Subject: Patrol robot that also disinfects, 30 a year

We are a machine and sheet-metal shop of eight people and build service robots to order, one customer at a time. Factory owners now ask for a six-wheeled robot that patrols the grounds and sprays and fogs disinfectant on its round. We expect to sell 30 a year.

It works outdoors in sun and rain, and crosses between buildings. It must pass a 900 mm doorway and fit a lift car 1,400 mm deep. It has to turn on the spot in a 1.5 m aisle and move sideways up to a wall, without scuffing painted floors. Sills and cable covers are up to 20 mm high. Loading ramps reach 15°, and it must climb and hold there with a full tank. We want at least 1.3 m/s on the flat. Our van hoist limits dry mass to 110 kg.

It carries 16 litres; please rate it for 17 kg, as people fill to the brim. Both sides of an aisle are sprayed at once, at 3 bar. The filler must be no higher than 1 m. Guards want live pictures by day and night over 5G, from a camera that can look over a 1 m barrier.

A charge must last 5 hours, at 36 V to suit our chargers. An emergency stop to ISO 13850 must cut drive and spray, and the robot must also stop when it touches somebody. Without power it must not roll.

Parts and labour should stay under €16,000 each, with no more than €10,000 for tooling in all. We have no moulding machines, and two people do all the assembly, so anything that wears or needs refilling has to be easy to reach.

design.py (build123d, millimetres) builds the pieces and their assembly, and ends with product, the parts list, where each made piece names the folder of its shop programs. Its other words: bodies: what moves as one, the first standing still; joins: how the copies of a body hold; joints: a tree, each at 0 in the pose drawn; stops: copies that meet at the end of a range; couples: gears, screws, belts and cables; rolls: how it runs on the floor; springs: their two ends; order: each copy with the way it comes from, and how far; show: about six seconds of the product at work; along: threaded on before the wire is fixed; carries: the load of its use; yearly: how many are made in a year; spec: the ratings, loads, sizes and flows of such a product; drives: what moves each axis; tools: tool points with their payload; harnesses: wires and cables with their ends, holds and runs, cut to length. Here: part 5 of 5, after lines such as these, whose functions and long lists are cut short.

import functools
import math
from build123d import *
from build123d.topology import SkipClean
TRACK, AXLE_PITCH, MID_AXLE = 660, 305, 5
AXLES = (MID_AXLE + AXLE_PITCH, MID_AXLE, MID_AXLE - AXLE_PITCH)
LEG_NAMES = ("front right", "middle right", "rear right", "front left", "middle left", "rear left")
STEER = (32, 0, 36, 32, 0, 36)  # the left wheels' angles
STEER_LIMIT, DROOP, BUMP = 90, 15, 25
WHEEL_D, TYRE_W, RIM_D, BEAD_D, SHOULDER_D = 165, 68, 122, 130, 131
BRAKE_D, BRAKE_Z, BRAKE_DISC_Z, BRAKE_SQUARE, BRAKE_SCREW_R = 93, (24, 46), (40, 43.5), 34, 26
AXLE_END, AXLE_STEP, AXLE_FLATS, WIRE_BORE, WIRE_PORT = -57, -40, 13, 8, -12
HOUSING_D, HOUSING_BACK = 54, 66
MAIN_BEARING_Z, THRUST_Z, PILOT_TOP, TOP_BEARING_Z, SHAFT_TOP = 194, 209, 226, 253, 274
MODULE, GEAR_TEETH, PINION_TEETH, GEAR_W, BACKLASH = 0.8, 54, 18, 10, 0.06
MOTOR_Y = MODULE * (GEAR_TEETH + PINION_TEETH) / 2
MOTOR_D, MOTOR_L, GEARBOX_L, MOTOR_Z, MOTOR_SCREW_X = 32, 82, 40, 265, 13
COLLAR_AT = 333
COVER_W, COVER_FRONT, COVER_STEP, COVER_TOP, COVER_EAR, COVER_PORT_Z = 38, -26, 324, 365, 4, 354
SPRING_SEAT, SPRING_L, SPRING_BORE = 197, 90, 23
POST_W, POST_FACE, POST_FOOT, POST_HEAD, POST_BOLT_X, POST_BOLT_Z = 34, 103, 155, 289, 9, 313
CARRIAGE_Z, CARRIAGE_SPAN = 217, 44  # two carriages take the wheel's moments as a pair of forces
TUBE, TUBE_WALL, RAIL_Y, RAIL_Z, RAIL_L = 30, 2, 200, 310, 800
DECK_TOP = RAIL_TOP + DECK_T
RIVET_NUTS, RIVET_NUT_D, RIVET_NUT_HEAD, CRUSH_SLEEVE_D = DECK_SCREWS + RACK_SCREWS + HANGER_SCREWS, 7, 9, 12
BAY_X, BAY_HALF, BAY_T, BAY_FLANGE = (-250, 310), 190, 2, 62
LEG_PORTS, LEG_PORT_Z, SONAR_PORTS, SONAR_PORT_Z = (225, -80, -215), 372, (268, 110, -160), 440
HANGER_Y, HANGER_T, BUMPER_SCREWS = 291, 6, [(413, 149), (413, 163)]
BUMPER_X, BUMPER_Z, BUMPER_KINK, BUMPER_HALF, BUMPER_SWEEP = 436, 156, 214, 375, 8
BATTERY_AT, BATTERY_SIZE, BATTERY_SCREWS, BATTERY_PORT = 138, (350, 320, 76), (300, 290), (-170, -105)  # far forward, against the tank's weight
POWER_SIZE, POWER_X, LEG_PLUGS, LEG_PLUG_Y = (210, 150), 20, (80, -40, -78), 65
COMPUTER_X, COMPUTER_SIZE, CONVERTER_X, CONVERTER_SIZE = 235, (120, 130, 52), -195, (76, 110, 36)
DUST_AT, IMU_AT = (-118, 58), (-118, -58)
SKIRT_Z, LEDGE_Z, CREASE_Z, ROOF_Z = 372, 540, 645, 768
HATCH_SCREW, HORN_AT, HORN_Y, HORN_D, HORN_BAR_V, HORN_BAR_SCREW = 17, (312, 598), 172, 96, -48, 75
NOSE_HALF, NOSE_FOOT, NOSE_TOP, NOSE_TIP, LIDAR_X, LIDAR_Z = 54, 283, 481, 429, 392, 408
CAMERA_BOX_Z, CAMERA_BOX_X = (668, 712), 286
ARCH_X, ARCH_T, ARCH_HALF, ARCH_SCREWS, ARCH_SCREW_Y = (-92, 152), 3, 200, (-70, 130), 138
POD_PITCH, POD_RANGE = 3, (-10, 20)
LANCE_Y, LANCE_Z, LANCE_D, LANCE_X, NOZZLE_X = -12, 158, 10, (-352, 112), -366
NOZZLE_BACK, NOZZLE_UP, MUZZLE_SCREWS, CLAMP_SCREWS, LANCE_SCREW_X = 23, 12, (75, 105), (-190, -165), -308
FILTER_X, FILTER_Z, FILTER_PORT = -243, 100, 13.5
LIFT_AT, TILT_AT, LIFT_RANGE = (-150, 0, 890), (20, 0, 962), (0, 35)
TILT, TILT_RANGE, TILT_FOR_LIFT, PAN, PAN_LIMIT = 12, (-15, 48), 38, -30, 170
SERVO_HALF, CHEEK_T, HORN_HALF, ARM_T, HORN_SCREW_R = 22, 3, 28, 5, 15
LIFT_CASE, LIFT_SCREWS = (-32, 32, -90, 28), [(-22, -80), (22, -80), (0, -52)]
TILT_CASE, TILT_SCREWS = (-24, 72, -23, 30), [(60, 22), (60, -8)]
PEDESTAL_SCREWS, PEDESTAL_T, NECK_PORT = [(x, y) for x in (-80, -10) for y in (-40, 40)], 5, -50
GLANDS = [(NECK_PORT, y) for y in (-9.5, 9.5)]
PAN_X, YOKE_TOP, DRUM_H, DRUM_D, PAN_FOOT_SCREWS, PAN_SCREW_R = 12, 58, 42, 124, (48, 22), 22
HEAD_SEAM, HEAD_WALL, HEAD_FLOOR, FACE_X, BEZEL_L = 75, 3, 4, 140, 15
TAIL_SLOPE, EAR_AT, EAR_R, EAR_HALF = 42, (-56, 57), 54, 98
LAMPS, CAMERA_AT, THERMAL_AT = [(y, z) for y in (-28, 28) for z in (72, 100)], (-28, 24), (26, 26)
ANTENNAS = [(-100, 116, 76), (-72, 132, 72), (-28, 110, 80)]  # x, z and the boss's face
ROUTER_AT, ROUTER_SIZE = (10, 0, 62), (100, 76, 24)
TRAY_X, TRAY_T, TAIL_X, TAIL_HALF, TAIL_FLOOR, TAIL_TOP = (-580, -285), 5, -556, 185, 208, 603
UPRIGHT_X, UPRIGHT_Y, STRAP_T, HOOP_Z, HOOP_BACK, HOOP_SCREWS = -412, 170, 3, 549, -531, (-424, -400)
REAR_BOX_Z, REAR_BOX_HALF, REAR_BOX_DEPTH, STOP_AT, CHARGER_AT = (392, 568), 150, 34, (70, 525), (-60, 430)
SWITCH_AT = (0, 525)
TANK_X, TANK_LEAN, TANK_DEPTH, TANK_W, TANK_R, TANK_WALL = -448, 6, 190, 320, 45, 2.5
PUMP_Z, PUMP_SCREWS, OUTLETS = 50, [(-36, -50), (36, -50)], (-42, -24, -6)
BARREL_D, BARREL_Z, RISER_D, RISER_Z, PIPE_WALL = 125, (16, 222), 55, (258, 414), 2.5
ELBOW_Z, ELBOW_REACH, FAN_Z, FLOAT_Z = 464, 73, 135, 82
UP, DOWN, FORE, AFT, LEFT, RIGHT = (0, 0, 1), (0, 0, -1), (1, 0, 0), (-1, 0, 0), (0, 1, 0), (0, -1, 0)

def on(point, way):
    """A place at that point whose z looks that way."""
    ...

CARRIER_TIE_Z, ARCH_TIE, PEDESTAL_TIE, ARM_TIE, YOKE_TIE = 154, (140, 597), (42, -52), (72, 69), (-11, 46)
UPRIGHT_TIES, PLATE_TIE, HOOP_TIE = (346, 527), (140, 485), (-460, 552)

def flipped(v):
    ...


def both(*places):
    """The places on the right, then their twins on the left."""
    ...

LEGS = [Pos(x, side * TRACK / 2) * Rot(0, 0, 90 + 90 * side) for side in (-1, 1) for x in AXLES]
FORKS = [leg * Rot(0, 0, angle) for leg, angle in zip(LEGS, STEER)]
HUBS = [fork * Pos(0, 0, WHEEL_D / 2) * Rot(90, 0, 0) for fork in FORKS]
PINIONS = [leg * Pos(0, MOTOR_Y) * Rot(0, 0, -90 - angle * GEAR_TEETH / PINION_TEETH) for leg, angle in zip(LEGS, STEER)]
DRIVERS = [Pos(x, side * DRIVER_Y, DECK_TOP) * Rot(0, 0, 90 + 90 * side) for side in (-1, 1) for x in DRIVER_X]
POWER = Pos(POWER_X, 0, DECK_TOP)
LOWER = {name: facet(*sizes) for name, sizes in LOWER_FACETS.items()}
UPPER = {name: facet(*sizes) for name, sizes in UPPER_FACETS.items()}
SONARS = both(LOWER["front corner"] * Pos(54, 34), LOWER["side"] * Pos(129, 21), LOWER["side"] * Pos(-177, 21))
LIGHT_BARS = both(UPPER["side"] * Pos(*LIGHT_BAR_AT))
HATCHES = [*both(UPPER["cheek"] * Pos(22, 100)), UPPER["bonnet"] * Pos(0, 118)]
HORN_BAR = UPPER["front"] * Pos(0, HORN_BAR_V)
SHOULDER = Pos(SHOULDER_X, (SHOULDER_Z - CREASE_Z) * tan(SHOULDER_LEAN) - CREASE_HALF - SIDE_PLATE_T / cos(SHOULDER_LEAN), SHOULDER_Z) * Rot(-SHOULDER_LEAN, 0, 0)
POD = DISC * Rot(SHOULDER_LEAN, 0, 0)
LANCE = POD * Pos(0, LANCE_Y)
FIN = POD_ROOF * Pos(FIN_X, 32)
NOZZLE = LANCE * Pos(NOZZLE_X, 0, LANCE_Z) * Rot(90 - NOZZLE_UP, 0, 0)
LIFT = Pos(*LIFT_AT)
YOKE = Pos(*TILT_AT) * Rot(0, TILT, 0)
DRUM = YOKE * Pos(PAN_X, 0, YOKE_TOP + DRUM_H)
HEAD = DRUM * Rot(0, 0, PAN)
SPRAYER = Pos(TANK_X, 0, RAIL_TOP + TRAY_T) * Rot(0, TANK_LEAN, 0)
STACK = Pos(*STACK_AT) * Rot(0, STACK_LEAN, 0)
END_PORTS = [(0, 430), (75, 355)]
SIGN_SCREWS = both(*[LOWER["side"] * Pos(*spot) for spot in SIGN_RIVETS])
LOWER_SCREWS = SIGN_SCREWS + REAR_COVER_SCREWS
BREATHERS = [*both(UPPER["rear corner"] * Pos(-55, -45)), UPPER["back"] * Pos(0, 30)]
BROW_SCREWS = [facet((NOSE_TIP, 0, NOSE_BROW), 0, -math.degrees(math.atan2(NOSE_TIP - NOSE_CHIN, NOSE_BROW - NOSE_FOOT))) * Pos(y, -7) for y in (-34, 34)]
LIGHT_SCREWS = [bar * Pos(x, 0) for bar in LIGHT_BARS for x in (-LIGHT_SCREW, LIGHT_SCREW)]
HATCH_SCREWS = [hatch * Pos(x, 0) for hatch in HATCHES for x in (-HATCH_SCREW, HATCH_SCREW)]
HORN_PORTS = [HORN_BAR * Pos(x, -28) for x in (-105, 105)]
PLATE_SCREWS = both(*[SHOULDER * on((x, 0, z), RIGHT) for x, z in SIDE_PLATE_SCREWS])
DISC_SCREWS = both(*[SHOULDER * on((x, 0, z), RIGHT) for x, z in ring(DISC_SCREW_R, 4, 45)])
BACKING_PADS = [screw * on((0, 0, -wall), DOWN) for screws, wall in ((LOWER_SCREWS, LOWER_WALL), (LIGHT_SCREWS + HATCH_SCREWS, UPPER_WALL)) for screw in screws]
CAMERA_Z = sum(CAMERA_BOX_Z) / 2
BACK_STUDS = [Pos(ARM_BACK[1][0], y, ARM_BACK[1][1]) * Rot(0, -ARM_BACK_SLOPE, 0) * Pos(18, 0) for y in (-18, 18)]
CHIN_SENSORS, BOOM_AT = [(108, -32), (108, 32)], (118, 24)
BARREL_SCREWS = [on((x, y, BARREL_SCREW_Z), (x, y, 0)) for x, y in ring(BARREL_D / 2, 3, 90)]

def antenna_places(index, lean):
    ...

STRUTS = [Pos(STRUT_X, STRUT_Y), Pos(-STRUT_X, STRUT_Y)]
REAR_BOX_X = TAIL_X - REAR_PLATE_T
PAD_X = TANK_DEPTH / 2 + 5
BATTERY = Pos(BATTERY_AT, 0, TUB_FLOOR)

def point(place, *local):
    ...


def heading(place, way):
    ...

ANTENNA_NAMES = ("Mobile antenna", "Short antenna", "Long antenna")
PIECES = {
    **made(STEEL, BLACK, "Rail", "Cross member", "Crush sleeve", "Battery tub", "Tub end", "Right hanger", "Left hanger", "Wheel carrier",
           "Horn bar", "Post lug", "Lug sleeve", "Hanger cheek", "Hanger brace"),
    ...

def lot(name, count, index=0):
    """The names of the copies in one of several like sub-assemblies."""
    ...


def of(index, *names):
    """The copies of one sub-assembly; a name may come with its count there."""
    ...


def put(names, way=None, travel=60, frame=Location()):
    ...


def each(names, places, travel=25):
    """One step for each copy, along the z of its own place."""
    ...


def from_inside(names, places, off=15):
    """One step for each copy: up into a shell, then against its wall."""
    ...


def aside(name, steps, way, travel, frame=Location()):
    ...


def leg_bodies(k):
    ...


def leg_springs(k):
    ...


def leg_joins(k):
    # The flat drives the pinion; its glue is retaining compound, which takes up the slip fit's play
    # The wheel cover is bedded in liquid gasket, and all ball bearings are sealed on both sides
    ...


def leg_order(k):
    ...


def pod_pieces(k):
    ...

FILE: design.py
def pod_order(k):
    side, pod, fin, shoulder, inward = ("Right", "Left")[k], both(POD)[k], both(POD * FIN)[k], DISC_SCREWS[4 * k], (LEFT, RIGHT)[k]
    step = lambda frame, way, travel, *names: put(of(k, *names), way, travel, frame)
    bracket = [put(of(k, "Shoulder disc")), step(shoulder, UP, 20, "Shoulder arm"), step(shoulder, UP, 50, "Shelf")]
    tray = [put(f"{side} pod tray-1"), step(pod, flipped(inward), 10, ("Pod cover nut", 2)), step(pod, UP, 130, "Muzzle", "Lance holder"), step(pod, DOWN, 15, ("Holder screw", 4)),
            step(pod, AFT, 500, "Lance"), step(pod, UP, 20, "Lance insert"), step(pod, UP, 20, "Lance screw"),
            step(pod, FORE, 45, "Lance union"), step(pod, DOWN, 60, "Line filter"), step(pod, AFT, 30, "Nozzle", "Nozzle rose")]
    cover = [put(f"{side} pod cover-1"), step(fin, DOWN, 140, ("Fin nut", 2)), step(fin, UP, 20, "Pod fin"), step(fin, UP, 35, ("Fin screw", 2))]
    whole = [*bracket, step(pod, UP, 20, "Pod rail"), step(pod, UP, 20, ("Pod spacer", 2)), *aside(f"{side} lance", tray, UP, 30, pod), step(pod, UP, 32, ("Pod screw", 2)),
             *aside(f"{side} hood", cover, FORE, 420, pod), step(pod, inward, 15, ("Pod cover screw", 2))]
    return [step(shoulder, UP, 20, "Side plate"), step(shoulder, UP, 20, ("Side plate screw", 4)), *aside(f"{side} pod", whole, UP, 80, shoulder), step(shoulder, UP, 20, ("Pitch screw", 4))]


def from_both_sides(name, count, frame=Location(), index=0, travel=20):
    return [put(lot(name, count, 2 * index + i), way, travel, frame) for i, way in enumerate((RIGHT, LEFT))]


BODIES = {
    "chassis": ["Rail-1"],
    **{body: members for k in range(6) for body, members in leg_bodies(k).items()},
    "right pod": pod_pieces(0),
    "left pod": pod_pieces(1),
    "neck": of(0, "Lift servo output", "Tilt servo output", ("Arm plate", 2), "Arm back", ("Arm screw", 16), ("Arm washer", 4), ("Arm centre screw", 4), ("Arm blanking screw", 4)),
    "yoke": of(0, "Tilt servo", "Yoke top", ("Yoke cheek", 2), ("Yoke blanking screw", 2), ("Tilt servo screw", 4), "Pan actuator", ("Pan foot screw", 4), "Slip ring"),
    "head": of(0, "Pan actuator output", "Slip ring rotor", "Head lower shell", ("Pan screw", 4), "Head upper shell", ("Head screw", 2), "Bezel", ("Bezel screw", 4), "Window", ("Window screw", 2), "Camera",
               "Lamp ring", "Thermal camera", ("Camera screw", 4), "Illuminator", "Router", ("Router screw", 2), ("Beacon", 2), ("Beacon nut", 2), *[(name, 2) for name in ANTENNA_NAMES],
               ("Antenna nut", 6), ("Microphone", 2), "Air probe"),
}


def joined(how, first, second):
    return [[a, b, how] for a in of(0, *first) for b in of(0, *second)]


# Every machine screw in metal, except the pitch and lance screws, and every axle nut is set with medium thread locker
# Glue on sensors, lamps and filters is foam tape, on the window a silicone bead that peels off, on PVC and ABS solvent cement
# Press on lance ends and on the strainer's stem is the collet of a push-fit port, on the lance insert heat setting
# Pedestal, hatches and rear cover are bedded in a sealant that stays soft
# Slider, pedestal, arm and yoke are welded on gauges 0.4 wider than what they straddle, and drawn as their screws close them
JOINS = [
    *[[copy, f"Rail-{k + 1}", how] for k in range(2) for name, count, how in (("Crush sleeve", 6, "weld"), ("Post lug", 3, "weld"), ("Rivet nut", len(RIVET_NUTS), "crimp")) for copy in lot(name, count, k)],
    *[[nut, f"{side} {sheet}-1", "press"] for k, side in enumerate(("Right", "Left"))
      for name, sheet in (("Arch nut", "bay wall"), ("Pod cover nut", "pod tray"), ("Fin nut", "pod cover")) for nut in lot(name, 2, k)],
    *joined("press", [("Shoulder nut", 16), ("Pedestal nut", 4)], ["Arch"]), *joined("press", [("Horn bar nut", 2)], ["Horn bar"]),
    *joined("press", [("Belly nut", 6)], ["Battery tub"]), *joined("press", [("Unit nut", 4)], ["Deck"]), *joined("snap", [("Roof plug", 4), ("Breather", 3), ("Horn grommet", 2)], ["Upper shell"]),
    *[[pad, "Lower shell-1" if k < len(LOWER_SCREWS) else "Upper shell-1", "glue"] for k, pad in enumerate(lot("Backing pad", len(BACKING_PADS)))],

    *joined("weld", [("Cross member", 2), "Battery tub"], [("Rail", 2)]), *joined("weld", [("Tub end", 2), ("Post lug", 6)], ["Battery tub"]),
    *[[*of(k, "Hanger brace", "Hanger cheek"), "weld"] for k in range(2)],
    *[[copy, f"{side} hanger-1", "weld"] for k, side in enumerate(("Right", "Left")) for copy in of(k, "Hanger brace", "Hanger cheek")],
    *joined("weld", [("Bumper lug", 2)], ["Bumper bar"]), *joined("glue", ["Safety edge"], ["Bumper bar"]),
    *joined("weld", ["Right bay wall", "Left bay wall", ("Bay end", 2)], ["Deck"]), *joined("weld", [("Bay end", 2)], ["Right bay wall", "Left bay wall"]),
    *joined("glue", ["Dust sensor", "Inertial sensor"], ["Deck"]), *joined("snap", [("Sonar", 6)], ["Lower shell"]),
    *[[f"{kind} grommet-{k + 1}", f"{('Right', 'Left')[k // 3]} bay wall-1", "snap"] for kind in ("Leg", "Sonar") for k in range(6)],
    *[[tape, f"{side} sign-1", "glue"] for k, side in enumerate(("Right", "Left")) for tape in lot("Sign tape", 2, k)],
    *joined("glue", [("Sign tape", 4), "Rim seal"], ["Lower shell"]), *joined("glue", ["Lidar"], ["Nose"]),
    *joined("glue", ["Front sign", "Camera box"], ["Upper shell"]), *joined("glue", ["Front camera"], ["Camera box"]),
    *[join for k in range(6) for join in leg_joins(k)],
    *[[*of(k, a, b), how] for k in range(2) for a, b, how in (("Shoulder arm", "Shoulder disc", "weld"), ("Shelf", "Shoulder arm", "weld"), ("Lance union", "Lance", "press"),
                                                              ("Lance insert", "Lance holder", "press"), ("Nozzle", "Lance", "press"), ("Nozzle rose", "Nozzle", "press"), ("Line filter", "Lance holder", "glue"))],
    *joined("weld", [("Pedestal cheek", 2)], ["Pedestal base"]), *joined("weld", [("Arm plate", 2)], ["Arm back"]), *joined("glue", ["Slip ring"], ["Yoke top"]),
    *joined("weld", [("Yoke cheek", 2)], ["Yoke top"]),
    *joined("glue", ["Drain elbow"], ["Rack tray"]), *joined("press", ["Drain elbow", "Drain tube"], ["Drain coupling"]),
    *joined("glue", ["Illuminator", "Window"], ["Bezel"]), *joined("glue", [("Microphone", 2), "Air probe"], ["Head lower shell"]),
    *joined("weld", ["Tail box", ("Gusset", 2), "Rear plate", ("Upright", 2)], ["Rack tray"]), *joined("weld", [("Gusset", 2), "Rear plate"], ["Tail box"]),
    *joined("press", ["Strainer"], ["Pump", "Outlet grommet"]), *joined("snap", [("Outlet grommet", 2)], ["Tank"]),
    ["Fog cup-1", "Outlet grommet-2", "press"], *joined("crimp", [("Stack nut", 3)], ["Tank"]),
    *joined("glue", ["Mist maker", "Barrel"], ["Fog cup"]), *joined("glue", ["Fog fan", "Float valve"], ["Barrel"]), *joined("glue", ["Pipe reducer", "Elbow"], ["Riser"]),
]

ORDER = [
    put("Rail-1"), put(lot("Cross member", 2), LEFT), put("Rail-2", LEFT), *aside("tub", [put("Battery tub-1"), put(lot("Belly nut", 6), UP, 90)], DOWN, 60),
    put("Tub end-1", AFT), put("Tub end-2", FORE), *from_both_sides("Crush sleeve", 6, travel=40), put(lot("Rivet nut", 2 * len(RIVET_NUTS)), UP, 20),
    *from_both_sides("Post lug", 3, travel=40), *from_both_sides("Lug sleeve", 3, travel=40),
    *[step for k in range(6) for step in leg_order(k)],
    *aside("bay", [put("Deck-1"), put(lot("Unit nut", 4), DOWN, 20),
                   *[step for k, side in enumerate(("Right", "Left")) for step in aside(f"{side} wall", [put(f"{side} bay wall-1"), put(lot("Arch nut", 2, k), DOWN, 230)], UP, 60)],
                   put("Bay end-1", AFT), put("Bay end-2", FORE), *from_both_sides("Leg grommet", 3), *from_both_sides("Sonar grommet", 3),
                   *[{"put": lot("Earth stud", 2, k), "path": [[0, inward, 0], [0, 0, 200]]} for k, inward in enumerate((80, -80))], *from_both_sides("Earth nut", 2)], UP, 80),
    put(lot("Deck screw", 6), UP, 20),
    *[{"put": lot(name, count, k), "path": [[0, 0, 60], [0, inward, 0], [0, 0, 170]]} for k, inward in enumerate((55, -55)) for name, count in (("Driver carrier", 3), ("Driver board", 3), ("Driver screw", 12))],
    put("Power carrier-1", UP, 230), put("Power board-1", UP, 230), put(lot("Power board screw", 6), UP, 230), put(of(0, "Computer", "Converter", "Dust sensor", "Inertial sensor"), UP, 230), put(lot("Unit screw", 4), UP, 230),
    *aside("lower body", [
        put("Lower shell-1"), *from_inside(lot("Backing pad", len(LOWER_SCREWS)), BACKING_PADS), put("Rim seal-1", UP, 20),
        *aside("nose", [put("Nose-1"), *each(lot("Brow screw", 2), BROW_SCREWS), put("Lidar-1", UP, 90), put("Nose cap-1", UP, 20), put(lot("Nose cap screw", 2), LEFT, 20)], UP, 30, LOWER["front"]),
        put(lot("Nose screw", 4), DOWN, 20, LOWER["front"]), *each(lot("Sign tape", 4), SIGN_SCREWS),
        put("Right sign-1", RIGHT), put("Left sign-1", LEFT), *each(lot("Sign screw", 4), SIGN_SCREWS)], UP, 270),
    *each(lot("Sonar", 6), SONARS), put("Rear cover-1", UP, 20, LOWER["rear"]), put(lot("Rear cover screw", 4), UP, 20, LOWER["rear"]),
    *aside("arch", [put("Arch-1"), *from_inside(lot("Shoulder nut", 16), [screw * on((0, 0, 0), DOWN) for screw in PLATE_SCREWS + DISC_SCREWS], 90), put(lot("Pedestal nut", 4), DOWN, 240)], UP, 30),
    *aside("upper body", [
        put("Upper shell-1"), *from_inside(lot("Backing pad", len(BACKING_PADS))[len(LOWER_SCREWS):], BACKING_PADS[len(LOWER_SCREWS):]),
        *each(lot("Breather", 3), BREATHERS), *each(lot("Horn grommet", 2), HORN_PORTS),
        *aside("horns", [put("Horn bar-1"), put(lot("Horn bar nut", 2), UP, 40, HORN_BAR), put("Right horn-1", RIGHT), put("Left horn-1", LEFT), put("Horn screw-1", LEFT, 20), put("Horn screw-2", RIGHT, 20)], UP, 80, HORN_BAR),
        put(lot("Horn bar screw", 2), DOWN, 20, HORN_BAR), put("Front sign-1", UP, 30, UPPER["bonnet"]), *each(lot("Hatch", 3), HATCHES), *each(lot("Hatch screw", 6), HATCH_SCREWS)], UP, 270),
    put(lot("Arch screw", 4), UP, 245), put(lot("Roof plug", 4), UP, 20),
    *aside("front camera", [put("Camera box-1"), put("Front camera-1", AFT)], UP, 30, UPPER["bonnet"]),
    *each(lot("Light bar", 2), LIGHT_BARS), *each(lot("Light bar screw", 4), LIGHT_SCREWS),
    *aside("pedestal", [put("Pedestal base-1"), put(lot("Pedestal cheek", 2), UP), put(of(0, "Neck gland", "Network gland"), UP),
                        put(of(0, "Lift servo", "Lift servo output"), UP), *from_both_sides("Lift servo screw", 3)], UP, 30),
    put(lot("Pedestal screw", 4), UP, 20), *aside("arm", [put("Arm back-1"), *from_both_sides("Arm plate", 1), *from_both_sides("Arm blanking screw", 1), *each(lot("Arm blanking screw", 2, 1), BACK_STUDS)], UP, 80),
    *from_both_sides("Arm screw", 4), *from_both_sides("Arm washer", 1), *from_both_sides("Arm centre screw", 1),
    *aside("yoke", [put("Yoke top-1"), *from_both_sides("Yoke cheek", 1), *from_both_sides("Yoke blanking screw", 1),
                    put(of(0, "Pan actuator", "Pan actuator output"), UP, 20, YOKE), put(lot("Pan foot screw", 4), DOWN, 20, YOKE), put(of(0, "Slip ring", "Slip ring rotor"), DOWN, 125, YOKE),
                    put(of(0, "Tilt servo", "Tilt servo output"), DOWN, 60, YOKE), *from_both_sides("Tilt servo screw", 2)], FORE, 90, YOKE),
    *from_both_sides("Arm screw", 4, index=1), *from_both_sides("Arm washer", 1, index=1), *from_both_sides("Arm centre screw", 1, index=1),
    put("Head lower shell-1", UP, 60, HEAD), put(lot("Pan screw", 4), UP, 20, HEAD), put("Router-1", UP, 30, HEAD), put(lot("Router screw", 2), UP, 30, HEAD),
    *from_both_sides("Beacon", 1, HEAD), put("Beacon nut-1", LEFT, 12, HEAD), put("Beacon nut-2", RIGHT, 12, HEAD), put(lot("Microphone", 2), DOWN, 12, HEAD), put("Air probe-1", LEFT, 20, HEAD),
    *aside("face", [put("Bezel-1"), put(of(0, "Camera", "Thermal camera", "Illuminator"), AFT, 40, HEAD), put("Lamp ring-1", FORE, 20, HEAD), put(lot("Camera screw", 4), FORE, 30, HEAD)], FORE, 50, HEAD),
    *aside("crown", [put("Head upper shell-1"), *[step for name in ANTENNA_NAMES for step in from_both_sides(name, 1, HEAD)],
                     put(lot("Antenna nut", 6)[::2], LEFT, 25, HEAD), put(lot("Antenna nut", 6)[1::2], RIGHT, 25, HEAD)], UP, 90, HEAD),
    *from_both_sides("Head screw", 1, HEAD), put(lot("Bezel screw", 4), FORE, 25, HEAD), put("Window-1", FORE, 25, HEAD), put(lot("Window screw", 2), FORE, 20, HEAD),
    *pod_order(0), *pod_order(1),
    *aside("rack", [put("Rack tray-1"), put("Tail box-1", DOWN), put(lot("Gusset", 2), DOWN, 130), put("Rear plate-1", AFT), put(lot("Upright", 2), UP), put(lot("Ear screw", 2), UP),
                    put(lot("Tail screw", 4), AFT, 20), *aside("drain", [put("Drain elbow-1"), put("Drain coupling-1", FORE), put("Drain tube-1", FORE)], RIGHT, 40)], AFT, 140),
    put(lot("Rack screw", 4), UP, 20),
    *aside("sprayer base", [put("Sprayer base-1"), put("Back pad-1", FORE, 40, SPRAYER), put(lot("Pad screw", 2), FORE, 20, SPRAYER)], UP, 700),
    put(lot("Base screw", 4), UP, 160), *aside("pump", [put("Pump-1"), put("Valve-1", LEFT, 15, SPRAYER)], UP, 110, SPRAYER), put(lot("Pump screw", 2), UP, 20, SPRAYER),
    *aside("tank", [put("Tank-1"), put([*lot("Stack nut", 3), "Outlet grommet-2"], UP, 25, SPRAYER), put("Outlet grommet-1", DOWN, 90, SPRAYER), put("Strainer-1", DOWN, 110, SPRAYER),
                    put("Lid gasket-1", UP, 25, SPRAYER), put("Tank lid-1", UP, 25, SPRAYER)], UP, 200, SPRAYER),
    put(lot("Tank screw", 2), AFT, 110, SPRAYER),
    *aside("rear box", [put("Rear box-1"), put(of(0, "Stop button", "Main switch", "Charging socket"), AFT), put(lot("Panel nut", 3), FORE)], AFT, 60), put(lot("Rear box screw", 4), AFT, 50),
    put("Hoop-1", UP, 340, SPRAYER), *from_both_sides("Hoop screw", 2),
    put("Fog cup-1", UP, 50, SPRAYER), put(lot("Fog cup screw", 3), UP, 12, SPRAYER), put("Mist maker-1", UP, 70, STACK), put("Cup seal-1", UP, 30, STACK),
    *aside("barrel", [put("Barrel-1"), {"put": ["Float valve-1"], "path": [heading(STACK, (0, -24, 0)), heading(STACK, (0, 0, -110))]}, put("Fog fan-1", LEFT, 40)], UP, 70, STACK),
    *each(lot("Barrel screw", 3), [STACK * screw for screw in BARREL_SCREWS], 15),
    put("Pipe reducer-1", UP, 60, STACK), put("Thumb screw-1", LEFT, 20), put("Riser-1", UP, 40, STACK), put("Elbow-1", UP, 40, STACK),
    *[step for k, side in enumerate(("Right", "Left"))
      for step in aside(f"{side} bracket", [put(f"{side} hanger-1"), put(of(k, "Hanger cheek"), DOWN), put(of(k, "Hanger brace"), FORE)], FORE, 90)], put(lot("Hanger screw", 4), UP, 20),
    *aside("bumper", [put("Bumper bar-1"), put(lot("Bumper lug", 2), AFT), put("Safety edge-1", FORE)], FORE, 60), *from_both_sides("Bumper screw", 2),
    *aside("battery", [put("Belly plate-1"), put("Battery-1", UP), put(lot("Battery screw", 4), DOWN, 20)], DOWN, 130), put(lot("Belly screw", 6), DOWN, 20),
]


# ---- Motion


def hinge(name, parent, child, place, way, limits=None, **more):
    return {"name": name, "type": "hinge", "on": parent, "moves": child, "at": point(place), "axis": heading(place, way), **({"range": list(limits)} if limits else {}), **more}


def leg_joints(k):
    name = LEG_NAMES[k]
    return [{"name": f"{name} suspension", "type": "slide", "on": "chassis", "moves": f"{name} leg", "at": point(LEGS[k], 0, POST_FACE - 8, CARRIAGE_Z), "axis": UP, "range": [-DROOP, BUMP], "holds_by": "load"},
            hinge(f"{name} steering", f"{name} leg", f"{name} fork", LEGS[k] * Pos(0, 0, THRUST_Z), UP, (-STEER_LIMIT - STEER[k], STEER_LIMIT - STEER[k])),
            hinge(f"{name} steering motor", f"{name} leg", f"{name} pinion", PINIONS[k] * Pos(0, 0, MOTOR_Z), UP),
            hinge(f"{name} drive", f"{name} fork", f"{name} wheel", HUBS[k], DOWN if k < 3 else UP)]


def steered(*angles):
    return {f"{name} steering": angle - drawn for name, angle, drawn in zip(LEG_NAMES, angles, STEER)}


def rolled(distance):
    return {"roll": distance, **{f"{name} drive": round(math.degrees(2 * distance / WHEEL_D), 1) for name, drawn in zip(LEG_NAMES, STEER) if drawn}}


SPIN = round(math.degrees(math.atan2(AXLE_PITCH, TRACK / 2)))


# ---- Wiring and hoses
# 36 V 30 A: battery (fuse 35 A), power board. Through F1 and the stop relays K1 and K2 to six fuses of 7.5 A, one for each leg driver.
#   K1 closes first and charges the drivers through 10 ohms across K2. A diode across both returns braking current to the battery when they are open.
#   Each driver runs its hub motor (1.7 N m/A: 4 A rated, 12 A for seconds) and steering motor (1 A, limit 1.9 A), and switches its brake;
#   it reads Hall board, angle sensor, one sonar and its own rail, and shorts the phases if that passes 45 V. It makes its own 12, 5 and 3.3 V.
# 36 V 10 A: through F2 and the main switch to the converter and the board's logic. The charging socket comes in through a diode and F3, so its contacts are dead.
# 24 V 7 A: converter. Through stop relay K3 to the six wheel brakes (fuse 2 A; they are opened in turn), the three neck servos (3 A), and mist maker and fog fan (3 A).
# 12 V 15 A: converter. Computer (fuse 4 A), head (2 A), horns and light bars (5 A); through stop relay K4 to pump and three valves (5 A).
# Stop button and bumper edge lie in series with the coils of K1 to K4: either cuts the drives, and the brakes' springs close them, as at any loss of power.
#   K5 bridges the edge alone, while the robot creeps back from what it touched. CAN links computer, power board, battery, drivers and servos.

FREE = ...
CUT_LENGTHS = {
    **{f"{name} wheel": [38, 20, 48, 70, 25, 29] for name in LEG_NAMES},
    **{f"{name} leg": [23, 33, 225, 26, 64, 85, 135, 125] for name in LEG_NAMES},
    **{f"{name} supply": [length] for name, length in zip(LEG_NAMES, (145, 115, 255, 215, 80, 200))},
    **{f"{name} sonar": lengths for name, lengths in zip(LEG_NAMES, ([165, 65], [270, 95], [140, 95], [120, 65], [195, 95], [120, 95]))},
    "battery": [360], "battery gauge": [365], "converter": [205], "computer": [130], "dust sensor": [70], "inertial sensor": [70], "lidar": [150, 64], "front camera": [600],
    "horns and lights": [620, 60, 295, 650, 60, 295], "bumper": [230, 155, 180, 140], "rear box": [275, 340, 280, 95, 170, 435], "sprayer": [320, 45, 85, 85, 135, 365, 155, 110, 205],
    "neck": [705, 42, 44, 170, 160, 55, 60, 85, 44], "neck network": [785, 85, 175, 165, 49], "head network": [38], "head supply": [60],
    "illuminator": [80], "air probe": [240], "camera": [75], "thermal camera": [75], "fog feed": [265, 275, 160], "right spray line": [375, 445, 495], "left spray line": [205, 535],
    **{f"{hand} {name}": lengths for hand in ("right", "left") for name, lengths in
       (("beacon", [65]), ("microphone", [195]), ("mobile antenna", [150]), ("short antenna", [145]), ("long antenna", [120]), ("lance hose", [295, 101, 490]))},
}


def harness(name, after, ends, runs, holds=None, wires=(), cables=()):
    """Each FREE in the runs takes the next of the harness's cut lengths."""
    lengths = iter(CUT_LENGTHS.get(name, ()))
    runs = [{**line, "via": [next(lengths, 0) if stop is FREE else stop for stop in line["via"]]} for line in runs]
    return {"name": name, "after": after, "ends": ends, "holds": holds or {}, "runs": runs, "wires": list(wires), "cables": list(cables)}


def run(*via, **cover):
    """Ends and holds by name, with the points that lead from one to the next."""
    return {"via": [word for stop in via[:-1] for word in ([stop, FREE] if isinstance(stop, str) else [stop])] + [via[-1]], **cover}


def end(copy, by, frame, at, out, row=None, **more):
    return {"on": copy, "by": by, "at": point(frame, *at), "out": heading(frame, out), **({"row": heading(frame, row)} if row else {}), **more}


def hold(frame, at, along, **how):
    return {**how, "at": point(frame, *at), "along": heading(frame, along)}


def socket(ref, board="Power board-1", **more):
    return {"board": board, "ref": ref, **more}


def lead(frame, *points):
    return [point(frame, *spot) for spot in points]


def cores(first, second, size, *rows):
    """Wires from pins of the first end to pins 1, 2 ... of the second: net, pin, colour and amps."""
    return [[net, f"{first}.{pin}", f"{second}.{k}", f"{size} {colour}", amps] for k, (net, pin, colour, amps) in enumerate(rows, 1)]


def link(name, after, first, second, points, size, *rows, **cover):
    return harness(name, after, {"a": first, "b": second}, [run("a", *points, "b", **cover)], wires=cores("a", "b", size, *rows))


def cord(name, after, first, second, via, kind, d, holds=None):
    return harness(name, after, {"a": first, "b": second}, [run("a", *via, "b")], holds, cables=[{"kind": kind, "d": d, "from": "a", "to": "b"}])


WORLD, BAY_DONE, HEAD_OPEN = Location(), "Unit screw-4", "@face"
COMPUTER = Pos(COMPUTER_X - COMPUTER_SIZE[0] / 2 + 12, 0, DECK_TOP + COMPUTER_SIZE[2])
CONVERTER = Pos(CONVERTER_X - CONVERTER_SIZE[0] / 2 + 12, 0, DECK_TOP + CONVERTER_SIZE[2])
HOSE = [{"kind": "PU hose 8x5 orange", "d": 8, "from": "a", "to": "b"}]
CONDUIT = "conduit 17"


PHASES = (("U", 9, "yellow", 6), ("V", 12, "green", 6), ("W", 15, "blue", 6))
HALL_WIRES = (("+5V", 10, "red", 0.02), ("HALL3", 3, "blue", 0), ("HALL2", 2, "green", 0), ("HALL1", 1, "yellow", 0), ("GND", 11, "black", 0.02))
BRAKE_WIRES = (("BRAKE_24V", 16, "orange", 0.2), ("BRAKE", 8, "grey", 0.2))


def wheel_plugs(k, out, other):
    """One side of the two plug pairs under the cable cover. They pass the axle nut and the carrier's hole, so a wheel comes off alone."""
    return {name: end(f"Wheel carrier-{k + 1}", by, FORKS[k], (0, y, 122), out, FORE, mates=f"{LEG_NAMES[k]} {other}.{name}", fitted_in_place=True, after=f"Axle nut-{k + 1}")
            for name, by, y in (("power", "MR30", 50.5), ("signal", "PicoBlade 7", 56))}


def wheel_harness(k):
    fork, hub, n, early = FORKS[k], HUBS[k], k + 1, f"Hall board-{k + 1}"
    from_pin = lambda first, rows: [(net, first + i, colour, amps) for i, (net, _, colour, amps) in enumerate(rows)]
    ends = {"hall": socket("J1", early, out=heading(hub, (0, -0.9, -0.4))), "coils": end(f"Hub stator-{n}", "solder", hub, (0, 30, -11), RIGHT, FORE, fitted_in_place=True),
            "brake": end(f"Wheel brake-{n}", "lead", hub, (0, BRAKE_SCREW_R, BRAKE_Z[0]), DOWN, FORE), **wheel_plugs(k, DOWN, "leg")}
    holds = {"hub": hold(hub, (0, 11, WIRE_PORT), RIGHT, by="glue", on=f"Axle-{n}"), "split": hold(fork, (0, 63, 93), UP)}
    runs = [run("hall", *lead(hub, (0, 29, -27.5), (0, 22, -16)), "hub"), run("coils", "hub"), run("brake", *lead(hub, (0, 24, -2)), "hub"),
            run("hub", *lead(hub, (0, 0, -18), (0, 0, -40), (0, 0, -56)), "split"), run("split", "power"), run("split", "signal")]
    wires = [*cores("power", "coils", "AWG20 silicone", *from_pin(1, PHASES)), *cores("signal", "hall", "AWG28 PTFE", *from_pin(1, HALL_WIRES)),
             *cores("signal", "brake", "AWG26 PTFE", *from_pin(6, BRAKE_WIRES))]
    return harness(f"{LEG_NAMES[k]} wheel", early, ends, runs, holds, wires)


def leg_harness(k):
    leg, fork, driver, n = LEGS[k], FORKS[k], DRIVERS[k], k + 1
    side, port = (-1, 1)[k // 3], LEG_PORTS[k % 3]
    middle = (port + AXLES[k % 3]) / 2
    ends = {"driver": socket("J2", f"Driver board-{n}", fitted_in_place=True, after=BAY_DONE), **wheel_plugs(k, UP, "wheel"),
            "motor": end(f"Steering motor-{n}", "solder", leg, (-9, MOTOR_Y - 12, 318), (-0.6, -0.8, 0), UP, fitted_in_place=True),
            "angle": end(f"Angle sensor-{n}", "solder", leg, (0, -10.3, MOTOR_Z + 8), UP, FORE, fitted_in_place=True)}
    holds = {"carrier": hold(fork, (0, 49.6, CARRIER_TIE_Z), UP, tie=f"Wheel carrier-{n}"), "top": hold(leg, (0, 3.4, COLLAR_AT), UP, tie=f"Tie collar-{n}"),
             "cover": hold(leg, (0, HOUSING_BACK + 4, COVER_PORT_Z), LEFT, tie=f"Motor cover-{n}", after=f"Motor cover-{n}"),
             "wall": hold(WORLD, (port, side * (BAY_HALF - BAY_T / 2), LEG_PORT_Z), (0, -side, 0), by=f"Leg grommet-{n}", after=BAY_DONE)}
    runs = [run("power", "carrier"), run("signal", "carrier"), run("carrier", *lead(fork, (0, 44, 173), (0, 28, 178), (0, 10, 177), (0, 0, 188), (0, 0, 240), (0, 0, 300)), "top"),
            run("motor", "top"), run("angle", "top"), run("top", *lead(leg, (0, 8, 350), (0, 30, 355)), "cover"),
            run("cover", (middle, side * 223, 362), "wall", cover="sleeve"), run("wall", point(driver, 6, 5, 62), "driver")]
    wires = [*cores("driver", "power", "AWG20 silicone", *PHASES), *cores("driver", "signal", "AWG28 PTFE", *HALL_WIRES),
             *cores("driver", "signal", "AWG26 PTFE", *HALL_WIRES, *BRAKE_WIRES)[len(HALL_WIRES):],
             *cores("driver", "motor", "AWG24 PTFE", ("STEER_A", 6, "orange", 1), ("STEER_B", 7, "brown", 1)),
             *cores("driver", "angle", "AWG28 PTFE", ("+5V", 4, "red", 0.02), ("ANGLE", 5, "white", 0), ("GND", 13, "black", 0.02))]
    return harness(f"{LEG_NAMES[k]} leg", f"Axle nut-{n}", ends, runs, holds, wires)


def driver_supply(k):
    start, stop = Vector(point(POWER, LEG_PLUGS[k % 3], (-1, 1)[k // 3] * LEG_PLUG_Y, 0)), Vector(point(DRIVERS[k], -38, 30, 0))
    top = point(Pos((start + stop) / 2), 0, 0, (80, 60, 105)[k % 3])
    return link(f"{LEG_NAMES[k]} supply", BAY_DONE, socket(f"J{k + 2}", keyed="any leg socket serves"), socket("J1", f"Driver board-{k + 1}"), [top], "AWG18 silicone",
                (f"LEG{k + 1}>+36V", 1, "red", 7), ("CANH", 2, "yellow", 0), ("BRAKE_24V", 3, "orange", 0.2), ("GND", 4, "black", 7), ("CANL", 5, "green", 0), cover="twisted")


def sonar_lead(k):
    side, port = (-1, 1)[k // 3], SONAR_PORTS[k % 3]
    ends = {"a": socket("J3", f"Driver board-{k + 1}", fitted_in_place=True), "b": end(f"Sonar-{k + 1}", "lead", SONARS[k], (0, 0, -16), DOWN, FORE)}
    holds = {"wall": hold(WORLD, (port, side * (BAY_HALF - BAY_T / 2), SONAR_PORT_Z), (0, side, 0), by=f"Sonar grommet-{k + 1}")}
    return harness(f"{LEG_NAMES[k]} sonar", "Sonar-6", ends, [run("a", (port, side * 165, SONAR_PORT_Z - 15), "wall", "b", cover="sleeve")], holds,
                   cores("a", "b", "AWG24", ("+5V", 1, "red", 0.03), ("TRIG", 2, "yellow", 0), ("ECHO", 3, "white", 0), ("GND", 4, "black", 0.03)))


def serial_rows(name):
    return ("+5V", 1, "red", 0.1), (f"{name}_RX", 2, "yellow", 0), (f"{name}_TX", 3, "white", 0), ("GND", 4, "black", 0.1)


def bay_harnesses():
    pack = lambda by, y: end("Battery-1", by, BATTERY, (-BATTERY_SIZE[0] / 2 - 2, y, BATTERY_SIZE[2] / 2), AFT, LEFT, after="@battery")
    return [
        link("battery", BAY_DONE, socket("J1"), pack("XT90", 0), [(-142, 0, 326), (-160, -10, 292), (-205, -45, 266), (-170, -85, 245), (-120, -30, 250)], "8 mm2 silicone",
             ("GND", 1, "black", 30), ("BAT", 2, "red", 30)),
        link("battery gauge", BAY_DONE, socket("J17"), pack("JST PH 3", 22), [(-96, 30, 362), (-112, 19, 330), (-150, 25, 290), (-190, 55, 262), (-120, 50, 245)], "AWG26",
             ("CANH", 1, "yellow", 0), ("CANL", 2, "green", 0), cover="twisted"),
        link("converter", BAY_DONE, socket("J8"), end("Converter-1", "Mini-Fit 2x4", CONVERTER, (0, -30, 0), UP, LEFT), [(-148, -32, 418)], "AWG18 silicone",
             ("ON", 1, "red", 6), ("+24V", 2, "orange", 5), ("+12V", 3, "yellow", 5), ("+12V", 4, "yellow", 5), *[("GND", pin, "black", 4) for pin in (5, 6, 7, 8)], cover="braid"),
        link("computer", BAY_DONE, socket("J14"), end("Computer-1", "Micro-Fit 2x2", COMPUTER, (0, 15, 0), UP, LEFT), [(148, 15, 412)], "AWG22",
             ("PC_12V", 1, "red", 2.1), ("CANH", 2, "yellow", 0), ("GND", 3, "black", 2.1), ("CANL", 4, "green", 0), cover="twisted"),
        link("dust sensor", BAY_DONE, socket("J15"), end("Dust sensor-1", "JST PH 4", WORLD, (*DUST_AT, DECK_TOP + 21), UP, LEFT), [(-98, 56, 372)], "AWG26", *serial_rows("DUST")),
        link("inertial sensor", BAY_DONE, socket("J16"), end("Inertial sensor-1", "JST XH 4", WORLD, (*IMU_AT, DECK_TOP + 16), UP, LEFT), [(-98, -56, 370)], "AWG26", *serial_rows("IMU")),
        cord("lidar", "Sonar-6", end("Computer-1", "USB-A", COMPUTER, (0, -15, 0), UP, LEFT, keyed="either port serves"), end("Lidar-1", "lead", WORLD, (LIDAR_X - 22, 0, 430), AFT),
             [(215, -10, 438), "port"], "USB cable", 3.5, {"port": hold(WORLD, (BAY_X[1] - 1, 0, 422), FORE, by="glue", on="Bay end-2")}),
        cord("front camera", "@arch", end("Computer-1", "USB-A", COMPUTER, (0, -42, 0), UP, LEFT, keyed="either port serves"),
             end("Front camera-1", "JST GH 4", WORLD, (CAMERA_BOX_X - 14, 0, CAMERA_Z), AFT, LEFT), [(165, -40, 470), (215, -75, 500), (265, -30, 490), (255, 45, 500), (200, 50, 560), (200, 5, 665)], "USB cable", 3.5),
    ]


def horns_and_lights():
    ends, holds, runs, wires = {"board": socket("J12", fitted_in_place=True)}, {}, [], []
    for k, (name, side) in enumerate((("Right", -1), ("Left", 1))):
        horn, light, tie = f"horn{k}", f"light{k}", f"tie{k}"
        ends[horn] = end(f"{name} horn-1", "spade 4.8", WORLD, (338, side * HORN_Y, 572), (0, -side, 0), UP, pitch=9)
        ends[light] = end(f"Light bar-{k + 1}", "JST XH 2", LIGHT_BARS[k], (0, 0, 0), DOWN, LEFT)
        holds[tie] = hold(WORLD, (ARCH_TIE[0], side * (ARCH_HALF - ARCH_T - 2.5), ARCH_TIE[1]), FORE, tie="Arch-1")
        runs += [run("board", (85, side * 60, 440), (10, side * 110, 455), (20, side * 160, 475), (120, side * 140, 485), (175, side * 100, 510), (180, side * 108, 548), (180, side * 150, 578), (168, side * 184, 593), tie, cover="sleeve"), run(light, (105, side * 192, 597), tie),
                 run(tie, (220, side * 150, 590), *lead(HORN_PORTS[k], (0, 0, -20), (0, 0, 6)), (334, side * 125, 572), horn, cover="sleeve")]
        wires += cores("board", horn, "AWG22", ("AUX_12V", 1 + k, "red", 1.5), ("HORNS", 6 + k, "black", 1.5)) + cores("board", light, "AWG22", ("AUX_12V", 3 + k, "red", 0.5), ("LIGHTS", 8 + k, "white", 0.5))
    return harness("horns and lights", "@arch", ends, runs, holds, wires)


def bumper_lead():
    y, z = END_PORTS[1]
    ends = {"a": socket("J11", fitted_in_place=True), "b": end("Safety edge-1", "lead", WORLD, (BUMPER_X + 18, 265, BUMPER_Z - 16), DOWN, FORE, after="@bumper")}
    holds = {"port": hold(WORLD, (BAY_X[1] - 1, y, z - 8), FORE, by="glue", on="Bay end-2"), "rail": hold(WORLD, (388, RAIL_Y - TUBE / 2 - 2.2, RAIL_Z), FORE, tie="Rail-2"),
             "hanger": hold(WORLD, (413, HANGER_Y - HANGER_T - 2, 215), DOWN, tie="Left hanger-1", after="@bumper")}
    return harness("bumper", BAY_DONE, ends, [run("a", (150, 66, 378), (230, y, 352), "port", (345, 130, 335), "rail", (412, 188, 290), (417, 215, 268), (415, 270, 256), "hanger", (414, 274, 150), (434, 266, 122), "b", cover="sleeve")], holds,
                   cores("a", "b", "AWG24", ("STOP", 1, "brown", 0.3), ("SAFE", 2, "white", 0.3)))


def rear_box_harness():
    inside = REAR_BOX_X - REAR_BOX_DEPTH
    ends = {"board": socket("J9", after=BAY_DONE, fitted_in_place=True), "stop": end("Stop button-1", "ferrule", WORLD, (inside + 30, *STOP_AT), FORE, UP, pitch=8),
            "switch": end("Main switch-1", "ferrule", WORLD, (inside + 30, *SWITCH_AT), FORE, UP, pitch=8), "charger": end("Charging socket-1", "lead", WORLD, (inside + 13, *CHARGER_AT), FORE, UP)}
    holds = {"port": hold(WORLD, (BAY_X[0] + 1, 5, 428), AFT, by="glue", on="Bay end-1", after=BAY_DONE), "upright": hold(WORLD, (UPRIGHT_X, UPRIGHT_Y + 6.2, UPRIGHT_TIES[0]), AFT, tie="Upright-2"),
             "plate": hold(WORLD, (TAIL_X + 4, *PLATE_TIE), RIGHT, tie="Rear plate-1")}
    runs = [run("board", (-70, 28, 430), (-170, 12, 432), "port", (-300, 6, 428), (-312, 70, 385), (-335, 170, 345), "upright", (-515, 190, 360), (-548, 185, 450), "plate", cover="braid"),
            run("plate", (-540, 92, 512), "stop"), run("plate", (-543, 60, 490), (-538, 15, 512), "switch"),
            run("plate", (-546, 0, 478), (-543, -85, 520), (-543, -135, 490), (-552, -100, 440), "charger", cover="orange sleeve")]
    wires = [*cores("board", "stop", "AWG22", ("VCC12", 2, "brown", 0.3), ("STOP", 3, "white", 0.3)), *cores("board", "switch", "AWG18 silicone", ("TO_SWITCH", 4, "red", 6), ("ON", 5, "red", 6)),
             *cores("board", "charger", "AWG18 silicone", ("CHARGE", 1, "orange", 8), ("GND", 6, "black", 8))]
    return harness("rear box", "Rack screw-4", ends, runs, holds, wires)


def sprayer_harness():
    top = "@barrel"
    ends = {"board": socket("J10", after=BAY_DONE, fitted_in_place=True), "pump": end("Pump-1", "spade 4.8", SPRAYER, (25, -45, PUMP_Z), FORE, LEFT, pitch=9, fitted_in_place=True),
            "valve": end("Valve-1", "JST XH 4", SPRAYER, (OUTLETS[2] + 8, 74, PUMP_Z + 26), FORE, LEFT, fitted_in_place=True), "mist": end("Mist maker-1", "lead", STACK, (20, 22, BARREL_Z[0] + 26), UP, FORE, after="Mist maker-1"),
            "fan": end("Fog fan-1", "JST PH 2", STACK, (23, BARREL_D / 2 + 14, FAN_Z), FORE, LEFT, fitted_in_place=True, after=top)}
    holds = {"port": hold(WORLD, (BAY_X[0] + 1, -5, 427), AFT, by="glue", on="Bay end-1", after=BAY_DONE), "fork": hold(WORLD, (-292, -4, 428), AFT),
             "base": hold(SPRAYER, (98, 0, 54), AFT, by="glue", on="Sprayer base-1"), "pad": hold(SPRAYER, (PAD_X + 10.2, 125, 425), UP, by="glue", on="Back pad-1"),
             "barrel": hold(STACK, (45.8, 45.8, 50), UP, by="tape", on="Barrel-1", after=top)}
    runs = [run("board", (-55, -16, 445), (-170, -8, 440), "port", "fork", cover="braid"), run("fork", (-313, -6, 395), "base", cover="sleeve"), run("base", "pump"), run("base", "valve"),
            run("fork", (-310, -4, 450), point(SPRAYER, PAD_X + 14, 70, 290), "pad", point(SPRAYER, 108, 130, 520), "barrel", cover="sleeve"),
            run("barrel", *lead(STACK, (48, 66, 110)), "fan"), run("barrel", *lead(STACK, (22, 82, 100), (0, 68, FAN_Z - 32), (0, 52, FAN_Z - 32), (17, 26, 85)), "mist")]
    wires = [*cores("board", "pump", "AWG22", ("PUMP_12V", 1, "red", 3), ("PUMP", 7, "black", 3)),
             *cores("board", "valve", "AWG22", ("PUMP_12V", 2, "red", 1), ("RIGHT", 8, "blue", 0.4), ("FEED", 11, "green", 0.4), ("LEFT", 12, "yellow", 0.4)),
             *cores("board", "mist", "AWG22", ("FOG_24V", 3, "orange", 2), ("MIST", 9, "grey", 2)), *cores("board", "fan", "AWG24", ("FOG_24V", 4, "orange", 0.1), ("FAN", 10, "white", 0.1))]
    return harness("sprayer", "Pump screw-2", ends, runs, holds, wires)


def neck_holds(k):
    inside = lambda spot, half: (spot[0], (-1, 1)[k] * (half - 2.5), spot[1])
    return {"gland": hold(WORLD, (*GLANDS[k], ROOF_Z + PEDESTAL_T + 17), UP, by=("Neck gland-1", "Network gland-1")[k]),
            "pedestal": hold(LIFT, inside(PEDESTAL_TIE, SERVO_HALF), (-0.2, 0, 1), tie=f"Pedestal cheek-{k + 1}"), "arm": hold(LIFT, inside(ARM_TIE, HORN_HALF), FORE, tie=f"Arm plate-{k + 1}"),
            "yoke": hold(YOKE, inside(YOKE_TIE, SERVO_HALF), FORE, tie=f"Yoke cheek-{k + 1}")}


def neck_way(y):
    return "pedestal", point(LIFT, 42, y * 18, 25), "arm", point(YOKE, -52, y * 12, 8), "yoke"

def neck_harnesses():
    bus = (("NECK_24V", 1, "orange", 1.7), ("GND", 4, "black", 1.7), ("CANH", 3, "yellow", 0), ("CANL", 6, "green", 0))
    ends = {"board": socket("J13", after=BAY_DONE, fitted_in_place=True), "lift": end("Lift servo-1", "JST PHD 2x4", LIFT, (LIFT_CASE[1], 0, -45), FORE, LEFT),
            "tilt": end("Tilt servo-1", "JST PHD 2x4", YOKE, (34, 0, TILT_CASE[3]), UP, LEFT), "pan": end("Pan actuator-1", "JST PH 4", YOKE, (PAN_X + 35.5, 0, YOKE_TOP), DOWN, LEFT),
            "ring": end("Slip ring-1", "lead", DRUM, (0, -4, -34), DOWN, LEFT)}
    runs = [run("board", (0, 20, 450), (-70, -30, 490), (-140, -70, 520), (-130, -85, 610), (-40, -70, 630), (-10, -25, 670), (*GLANDS[0], 745), "gland", "fork", *neck_way(-1), cover="sleeve"),
            run("fork", "lift"),
            run("yoke", point(YOKE, 22, -10, 46), "tilt"), run("yoke", point(YOKE, 36, -12, 42), "pan"), run("yoke", point(YOKE, 6, -9, 48), "ring")]
    wires = [*cores("board", "lift", "AWG24 silicone", *bus), *cores("board", "ring", "AWG24 silicone", ("NECK_12V", 2, "red", 1.5), ("GND", 5, "black", 1.5)),
             *[[net, f"{first}.{k + 4}", f"{second}.{k}", f"AWG24 silicone {colour}", amps / 2] for first, second in (("lift", "tilt"), ("tilt", "pan")) for k, (net, _, colour, amps) in enumerate(bus, 1)]]
    return [harness("neck", "Arm centre screw-4", ends, runs, {**neck_holds(0), "fork": hold(LIFT, (72, -12, -76), AFT)}, wires),
            cord("neck network", "Arm centre screw-4", end("Computer-1", "RJ45", COMPUTER, (0, 42, 0), UP, LEFT, after=BAY_DONE, fitted_in_place=True), end("Slip ring-1", "lead", DRUM, (4, 3, -34), DOWN),
                 [(150, 45, 480), (20, 60, 505), (-110, 70, 520), (-140, 80, 600), (-50, 75, 630), (-10, 30, 670), (*GLANDS[1], 745), "gland", *neck_way(1), point(YOKE, 9, 9, 46)], "Cat6 slim flex", 2.8, neck_holds(1))]


def head_harnesses():
    router, (length, width, height) = HEAD * Pos(*ROUTER_AT), ROUTER_SIZE
    port = lambda by, at, out, row=FORE, **more: end("Router-1", by, router, at, out, row, keyed="by its length", **more)
    pair = lambda net, amps: ((net, 1, "red", amps), ("GND", 2, "black", amps))
    sensor = (*pair("+5V", 0.02), ("SIGNAL", 3, "white", 0))
    looms = [
        cord("head network", "Router screw-2", port("RJ45", (-10, 10, 0), DOWN), end("Slip ring rotor-1", "lead", HEAD, (0, 4, HEAD_FLOOR), UP), [], "Cat6 slim flex", 2.8),
        link("head supply", "Router screw-2", port("JST XH 2", (-10, -14, 0), DOWN), end("Slip ring rotor-1", "lead", HEAD, (0, -4, HEAD_FLOOR), UP, FORE), [], "AWG24 silicone", *pair("+12V", 1.5)),
        link("illuminator", HEAD_OPEN, port("JST PH 2", (length / 2, 0, 8), FORE, LEFT), end("Illuminator-1", "lead", HEAD, (FACE_X - 4, 0, 86), AFT, LEFT), [], "AWG26", *pair("INFRARED", 0.25)),
        link("air probe", HEAD_OPEN, port("JST GH 3", (35, width / 2, 8), LEFT), end("Air probe-1", "lead", HEAD, (BOOM_AT[0], 60, BOOM_AT[1]), RIGHT, UP), lead(HEAD, (105, 50, 28), (60, 55, 64)), "AWG28", *sensor)]
    for k, (name, (y, z)) in enumerate((("Camera", CAMERA_AT), ("Thermal camera", THERMAL_AT))):
        side, hand = (-1, 1)[k], ("right", "left")[k]
        looms += [
            cord(name.lower(), HEAD_OPEN, port("USB-C", (36, y, 0), DOWN), end(f"{name}-1", "lead", HEAD, (FACE_X - 34, y, z), AFT), lead(HEAD, (62, y, 22)), "USB cable", 3),
            link(f"{hand} beacon", HEAD_OPEN, port("JST PH 2", (-40, side * width / 2, 8), (0, side, 0)),
                 end(f"Beacon-{k + 1}", "lead", HEAD, (EAR_AT[0], side * (EAR_HALF - 8), EAR_AT[1]), (0, -side, 0), UP), [], "AWG26", *pair("BEACON", 0.1)),
            link(f"{hand} microphone", HEAD_OPEN, port("JST GH 3", (40, side * 8, 0), DOWN), end(f"Microphone-{k + 1}", "lead", HEAD, (104, CHIN_SENSORS[k][1], -9), UP, LEFT),
                 lead(HEAD, (94, side * 27, 1), (65, side * 10, 25)), "AWG28", *sensor)]
        for index, antenna in enumerate(ANTENNA_NAMES):
            x, z, _ = ANTENNAS[index]
            looms.append(cord(f"{hand} {antenna.lower()}", HEAD_OPEN, port("U.FL", (8 * index - 46, side * 8, height), UP, exit=heading(HEAD, (0, side, 0))),
                              end(f"{antenna}-{k + 1}", "lead", HEAD * antenna_places(index, 0)[k], (0, 0, -9), DOWN), lead(HEAD, (8 * index - 40, side * 34, 98), (x + 8, side * 22, z + 12)), "coax", 1.13))
    return looms


def hoses():
    outlet = lambda k: end("Valve-1", "fitting", SPRAYER, (OUTLETS[k], 100, PUMP_Z), LEFT, after="Pump screw-2")
    window = lambda k: point(SPRAYER, OUTLETS[k], 172, PUMP_Z + 2)
    inlet = lambda k, y: end(f"Line filter-{k + 1}", "fitting", both(LANCE)[k], (FILTER_X, y * FILTER_PORT, FILTER_Z), DOWN)
    lines = [harness("fog feed", "Elbow-1", {"a": outlet(1), "b": end("Float valve-1", "fitting", STACK, (0, BARREL_D / 2 + 16, FLOAT_Z), LEFT)},
                     [run("a", window(1), (-462, 202, 430), "hoop", "tank", (-385, 172, 850), (-352, 165, 905), "b")],
                     {"hoop": hold(WORLD, (HOOP_TIE[0], UPRIGHT_Y + 10, HOOP_TIE[1]), UP, tie="Hoop-1"), "tank": hold(SPRAYER, (5, TANK_W / 2 + 10, 480), UP, by="tape", on="Tank-1")}, cables=HOSE)]
    for k, (hand, side) in enumerate((("right", -1), ("left", 1))):
        pod, rise = both(POD)[k], [(-283, side * 187, 574), (-236, side * 196, 637), (-216, side * 196, 730)]
        if k:
            holds = {"start": hold(WORLD, (UPRIGHT_X, UPRIGHT_Y + 16, 480), (0.5, 0, 1), tie="Upright-2")}
            runs = [run("a", window(2), (-440, 200, 415), "start"), run("start", (-360, 190, 538), *rise, "b", cover=CONDUIT)]
        else:
            holds = {"start": hold(WORLD, (-537, 110, 579), RIGHT, tie="Hoop-1"), "upright": hold(WORLD, (UPRIGHT_X, -UPRIGHT_Y - 16, UPRIGHT_TIES[1]), FORE, tie="Upright-1")}
            runs = [run("a", window(0), (-505, 210, 430), (-535, 195, 545), "start"), run("start", (-552, -60, 596), (-538, -160, 582), (-500, -192, 551), "upright", (-346, -187, 539), *rise, "b", cover=CONDUIT)]
        lines.append(harness(f"{hand} spray line", "Elbow-1", {"a": outlet(2 * k), "b": inlet(k, -side)}, runs, holds, cables=HOSE))
        ties = {name: hold(pod, (x, 0, 68.2), FORE, tie=f"Pod rail-{k + 1}") for name, x in (("rear", -90), ("front", 10))}
        sag = lead(pod, (-254, side * 32, 58), (-249, side * 38, 18), (-212, side * 36, -4), (-172, side * 18, 12), (-135, 0, 48))
        loop = lead(pod, (95, side * 6, 40), (135, side * 28, 2), (182, side * 40, -16), (226, side * 42, 4), (240, side * 40, 46), (224, side * 34, 90), (188, side * 24, 126))
        lines.append(harness(f"{hand} lance hose", "Elbow-1", {"a": inlet(k, side), "b": end(f"Lance union-{k + 1}", "fitting", both(LANCE)[k], (LANCE_X[1] + 14, 0, LANCE_Z), (1, side * 0.15, -0.4))},
                             [run("a", *sag, "rear", "front", *loop, "b", cover=CONDUIT)], ties, cables=HOSE))
    return lines


HARNESSES = [*(make(k) for make in (wheel_harness, leg_harness, driver_supply, sonar_lead) for k in range(6)), *bay_harnesses(), horns_and_lights(), bumper_lead(), rear_box_harness(), sprayer_harness(),
             *neck_harnesses(), *head_harnesses(), *hoses()]
product = {
    "name": "Six-wheeled patrol and disinfection robot",
    "yearly": 30,
    "pieces": PIECES,
    "bodies": BODIES,
    "joins": JOINS,
    "joints": [
        *[joint for k in range(6) for joint in leg_joints(k)],
        # The fog stack behind the head bounds lift and upward tilt. The head nods forward as the neck lifts, which keeps it level and clear of the stack at any pan
        hinge("neck lift", "chassis", "neck", LIFT, RIGHT, LIFT_RANGE, after={"head tilt": TILT_FOR_LIFT}),
        hinge("head tilt", "neck", "yoke", YOKE, LEFT, TILT_RANGE),
        hinge("head pan", "yoke", "head", DRUM, UP, (-PAN_LIMIT - PAN, PAN_LIMIT - PAN)),
        *[hinge(f"{side} pod pitch", "chassis", f"{side} pod", both(SHOULDER)[k], LEFT, [angle - POD_PITCH for angle in POD_RANGE], holds_by=of(k, "Side plate", "Shoulder disc"))
          for k, side in enumerate(("right", "left"))],
    ],
    "stops": [{"joint": f"{name} suspension", "at": at, "between": [carriage, buffer]}
              for k, name in enumerate(LEG_NAMES) for at, carriage, buffer in zip((-DROOP, BUMP), lot("Guide carriage", 2, k), lot("Buffer", 2, k))],
    "couples": [{"follows": f"{name} steering motor", "drive": f"{name} steering", "ratio": -GEAR_TEETH / PINION_TEETH, "between": of(k, "Pinion", "Steering gear")} for k, name in enumerate(LEG_NAMES)],
    "springs": [{"copy": spring, "from": ["chassis", point(LEGS[k] * strut, 0, 0, SPRING_SEAT + SPRING_L)], "to": [f"{name} leg", point(LEGS[k] * strut, 0, 0, SPRING_SEAT)]}
                for k, name in enumerate(LEG_NAMES) for spring, strut in zip(leg_springs(k), STRUTS)],
    "rolls": {"along": FORE, "wheels": [[f"{name} drive", f"Tyre-{k + 1}"] for k, name in enumerate(LEG_NAMES) if not STEER[k]]},
    "drives": [
        *[{"joint": f"{name} drive", "by": of(k, "Hub stator", "Hub rotor"), "rated": 6.8, "peak": 20, "speed": 1050, "brake": True} for k, name in enumerate(LEG_NAMES)],
        *[{"joint": f"{name} steering", "by": of(k, "Steering motor", "Steering motor shaft"), "rated": 10, "peak": 15, "speed": 90} for k, name in enumerate(LEG_NAMES)],
        {"joint": "neck lift", "by": of(0, "Lift servo", "Lift servo output"), "rated": 20, "peak": 30, "speed": 15, "brake": True},
        {"joint": "head tilt", "by": of(0, "Tilt servo output", "Tilt servo"), "rated": 6, "peak": 9, "speed": 30, "brake": True},
        {"joint": "head pan", "by": of(0, "Pan actuator", "Pan actuator output"), "rated": 2, "peak": 4, "speed": 60},
    ],
    # Empty it climbs 30 degrees, and its brakes hold it there. Full it tips backward at 28 and the brakes hold 23, or 18 at 127 kg, so it is driven on 15 at most
    "tools": [{"on": "Tank-1", "at": point(SPRAYER, -6, 0, 368), "payload_kg": 17}, {"on": "Window-1", "at": point(HEAD, FACE_X + BEZEL_L, *CAMERA_AT), "payload_kg": 0}],
    "carries": [{"on": ["Sprayer base-1"], "newtons": 170}],
    "harnesses": HARNESSES,
    "order": ORDER,
    "show": [
        {"move": {**steered(0, 0, 0, 0, 0, 0), "head pan": -PAN}, "seconds": 0.8},
        {"move": {**rolled(600), "neck lift": 32, "head tilt": 36}, "seconds": 2.2},
        {"light": True, "seconds": 0.4},
        {"move": {**rolled(1000), "head pan": 85}, "seconds": 1.2},
        {"move": {**steered(SPIN, 0, -SPIN, -SPIN, 0, SPIN), "head tilt": 46}, "seconds": 0.9},
        {"move": {**steered(*[-STEER_LIMIT] * 6), "neck lift": 0, "head tilt": 0}, "seconds": 2.2},
    ],
    "spec": {
        "grams": 86000,
        "volts": 36,
        "run_hours": 5,
        # Ahead of each lance the liquid passes strainer, pump, its own valve, hose and line filter; the third valve refills the fog cup
        "flows": [*[{"of": "water", "bar": 3, "in": point(lance, LANCE_X[1] + 12, 0, LANCE_Z), "out": point(nozzle * Rot(0, -NOZZLE_BACK, 0), 0, 0, 50), "bore": 4} for lance, nozzle in zip(both(LANCE), both(NOZZLE))],
                  {"of": "air", "in": point(STACK, 0, BARREL_D / 2, FAN_Z), "out": point(STACK, ELBOW_REACH - 5, 0, ELBOW_Z), "bore": 30}],
    },
}
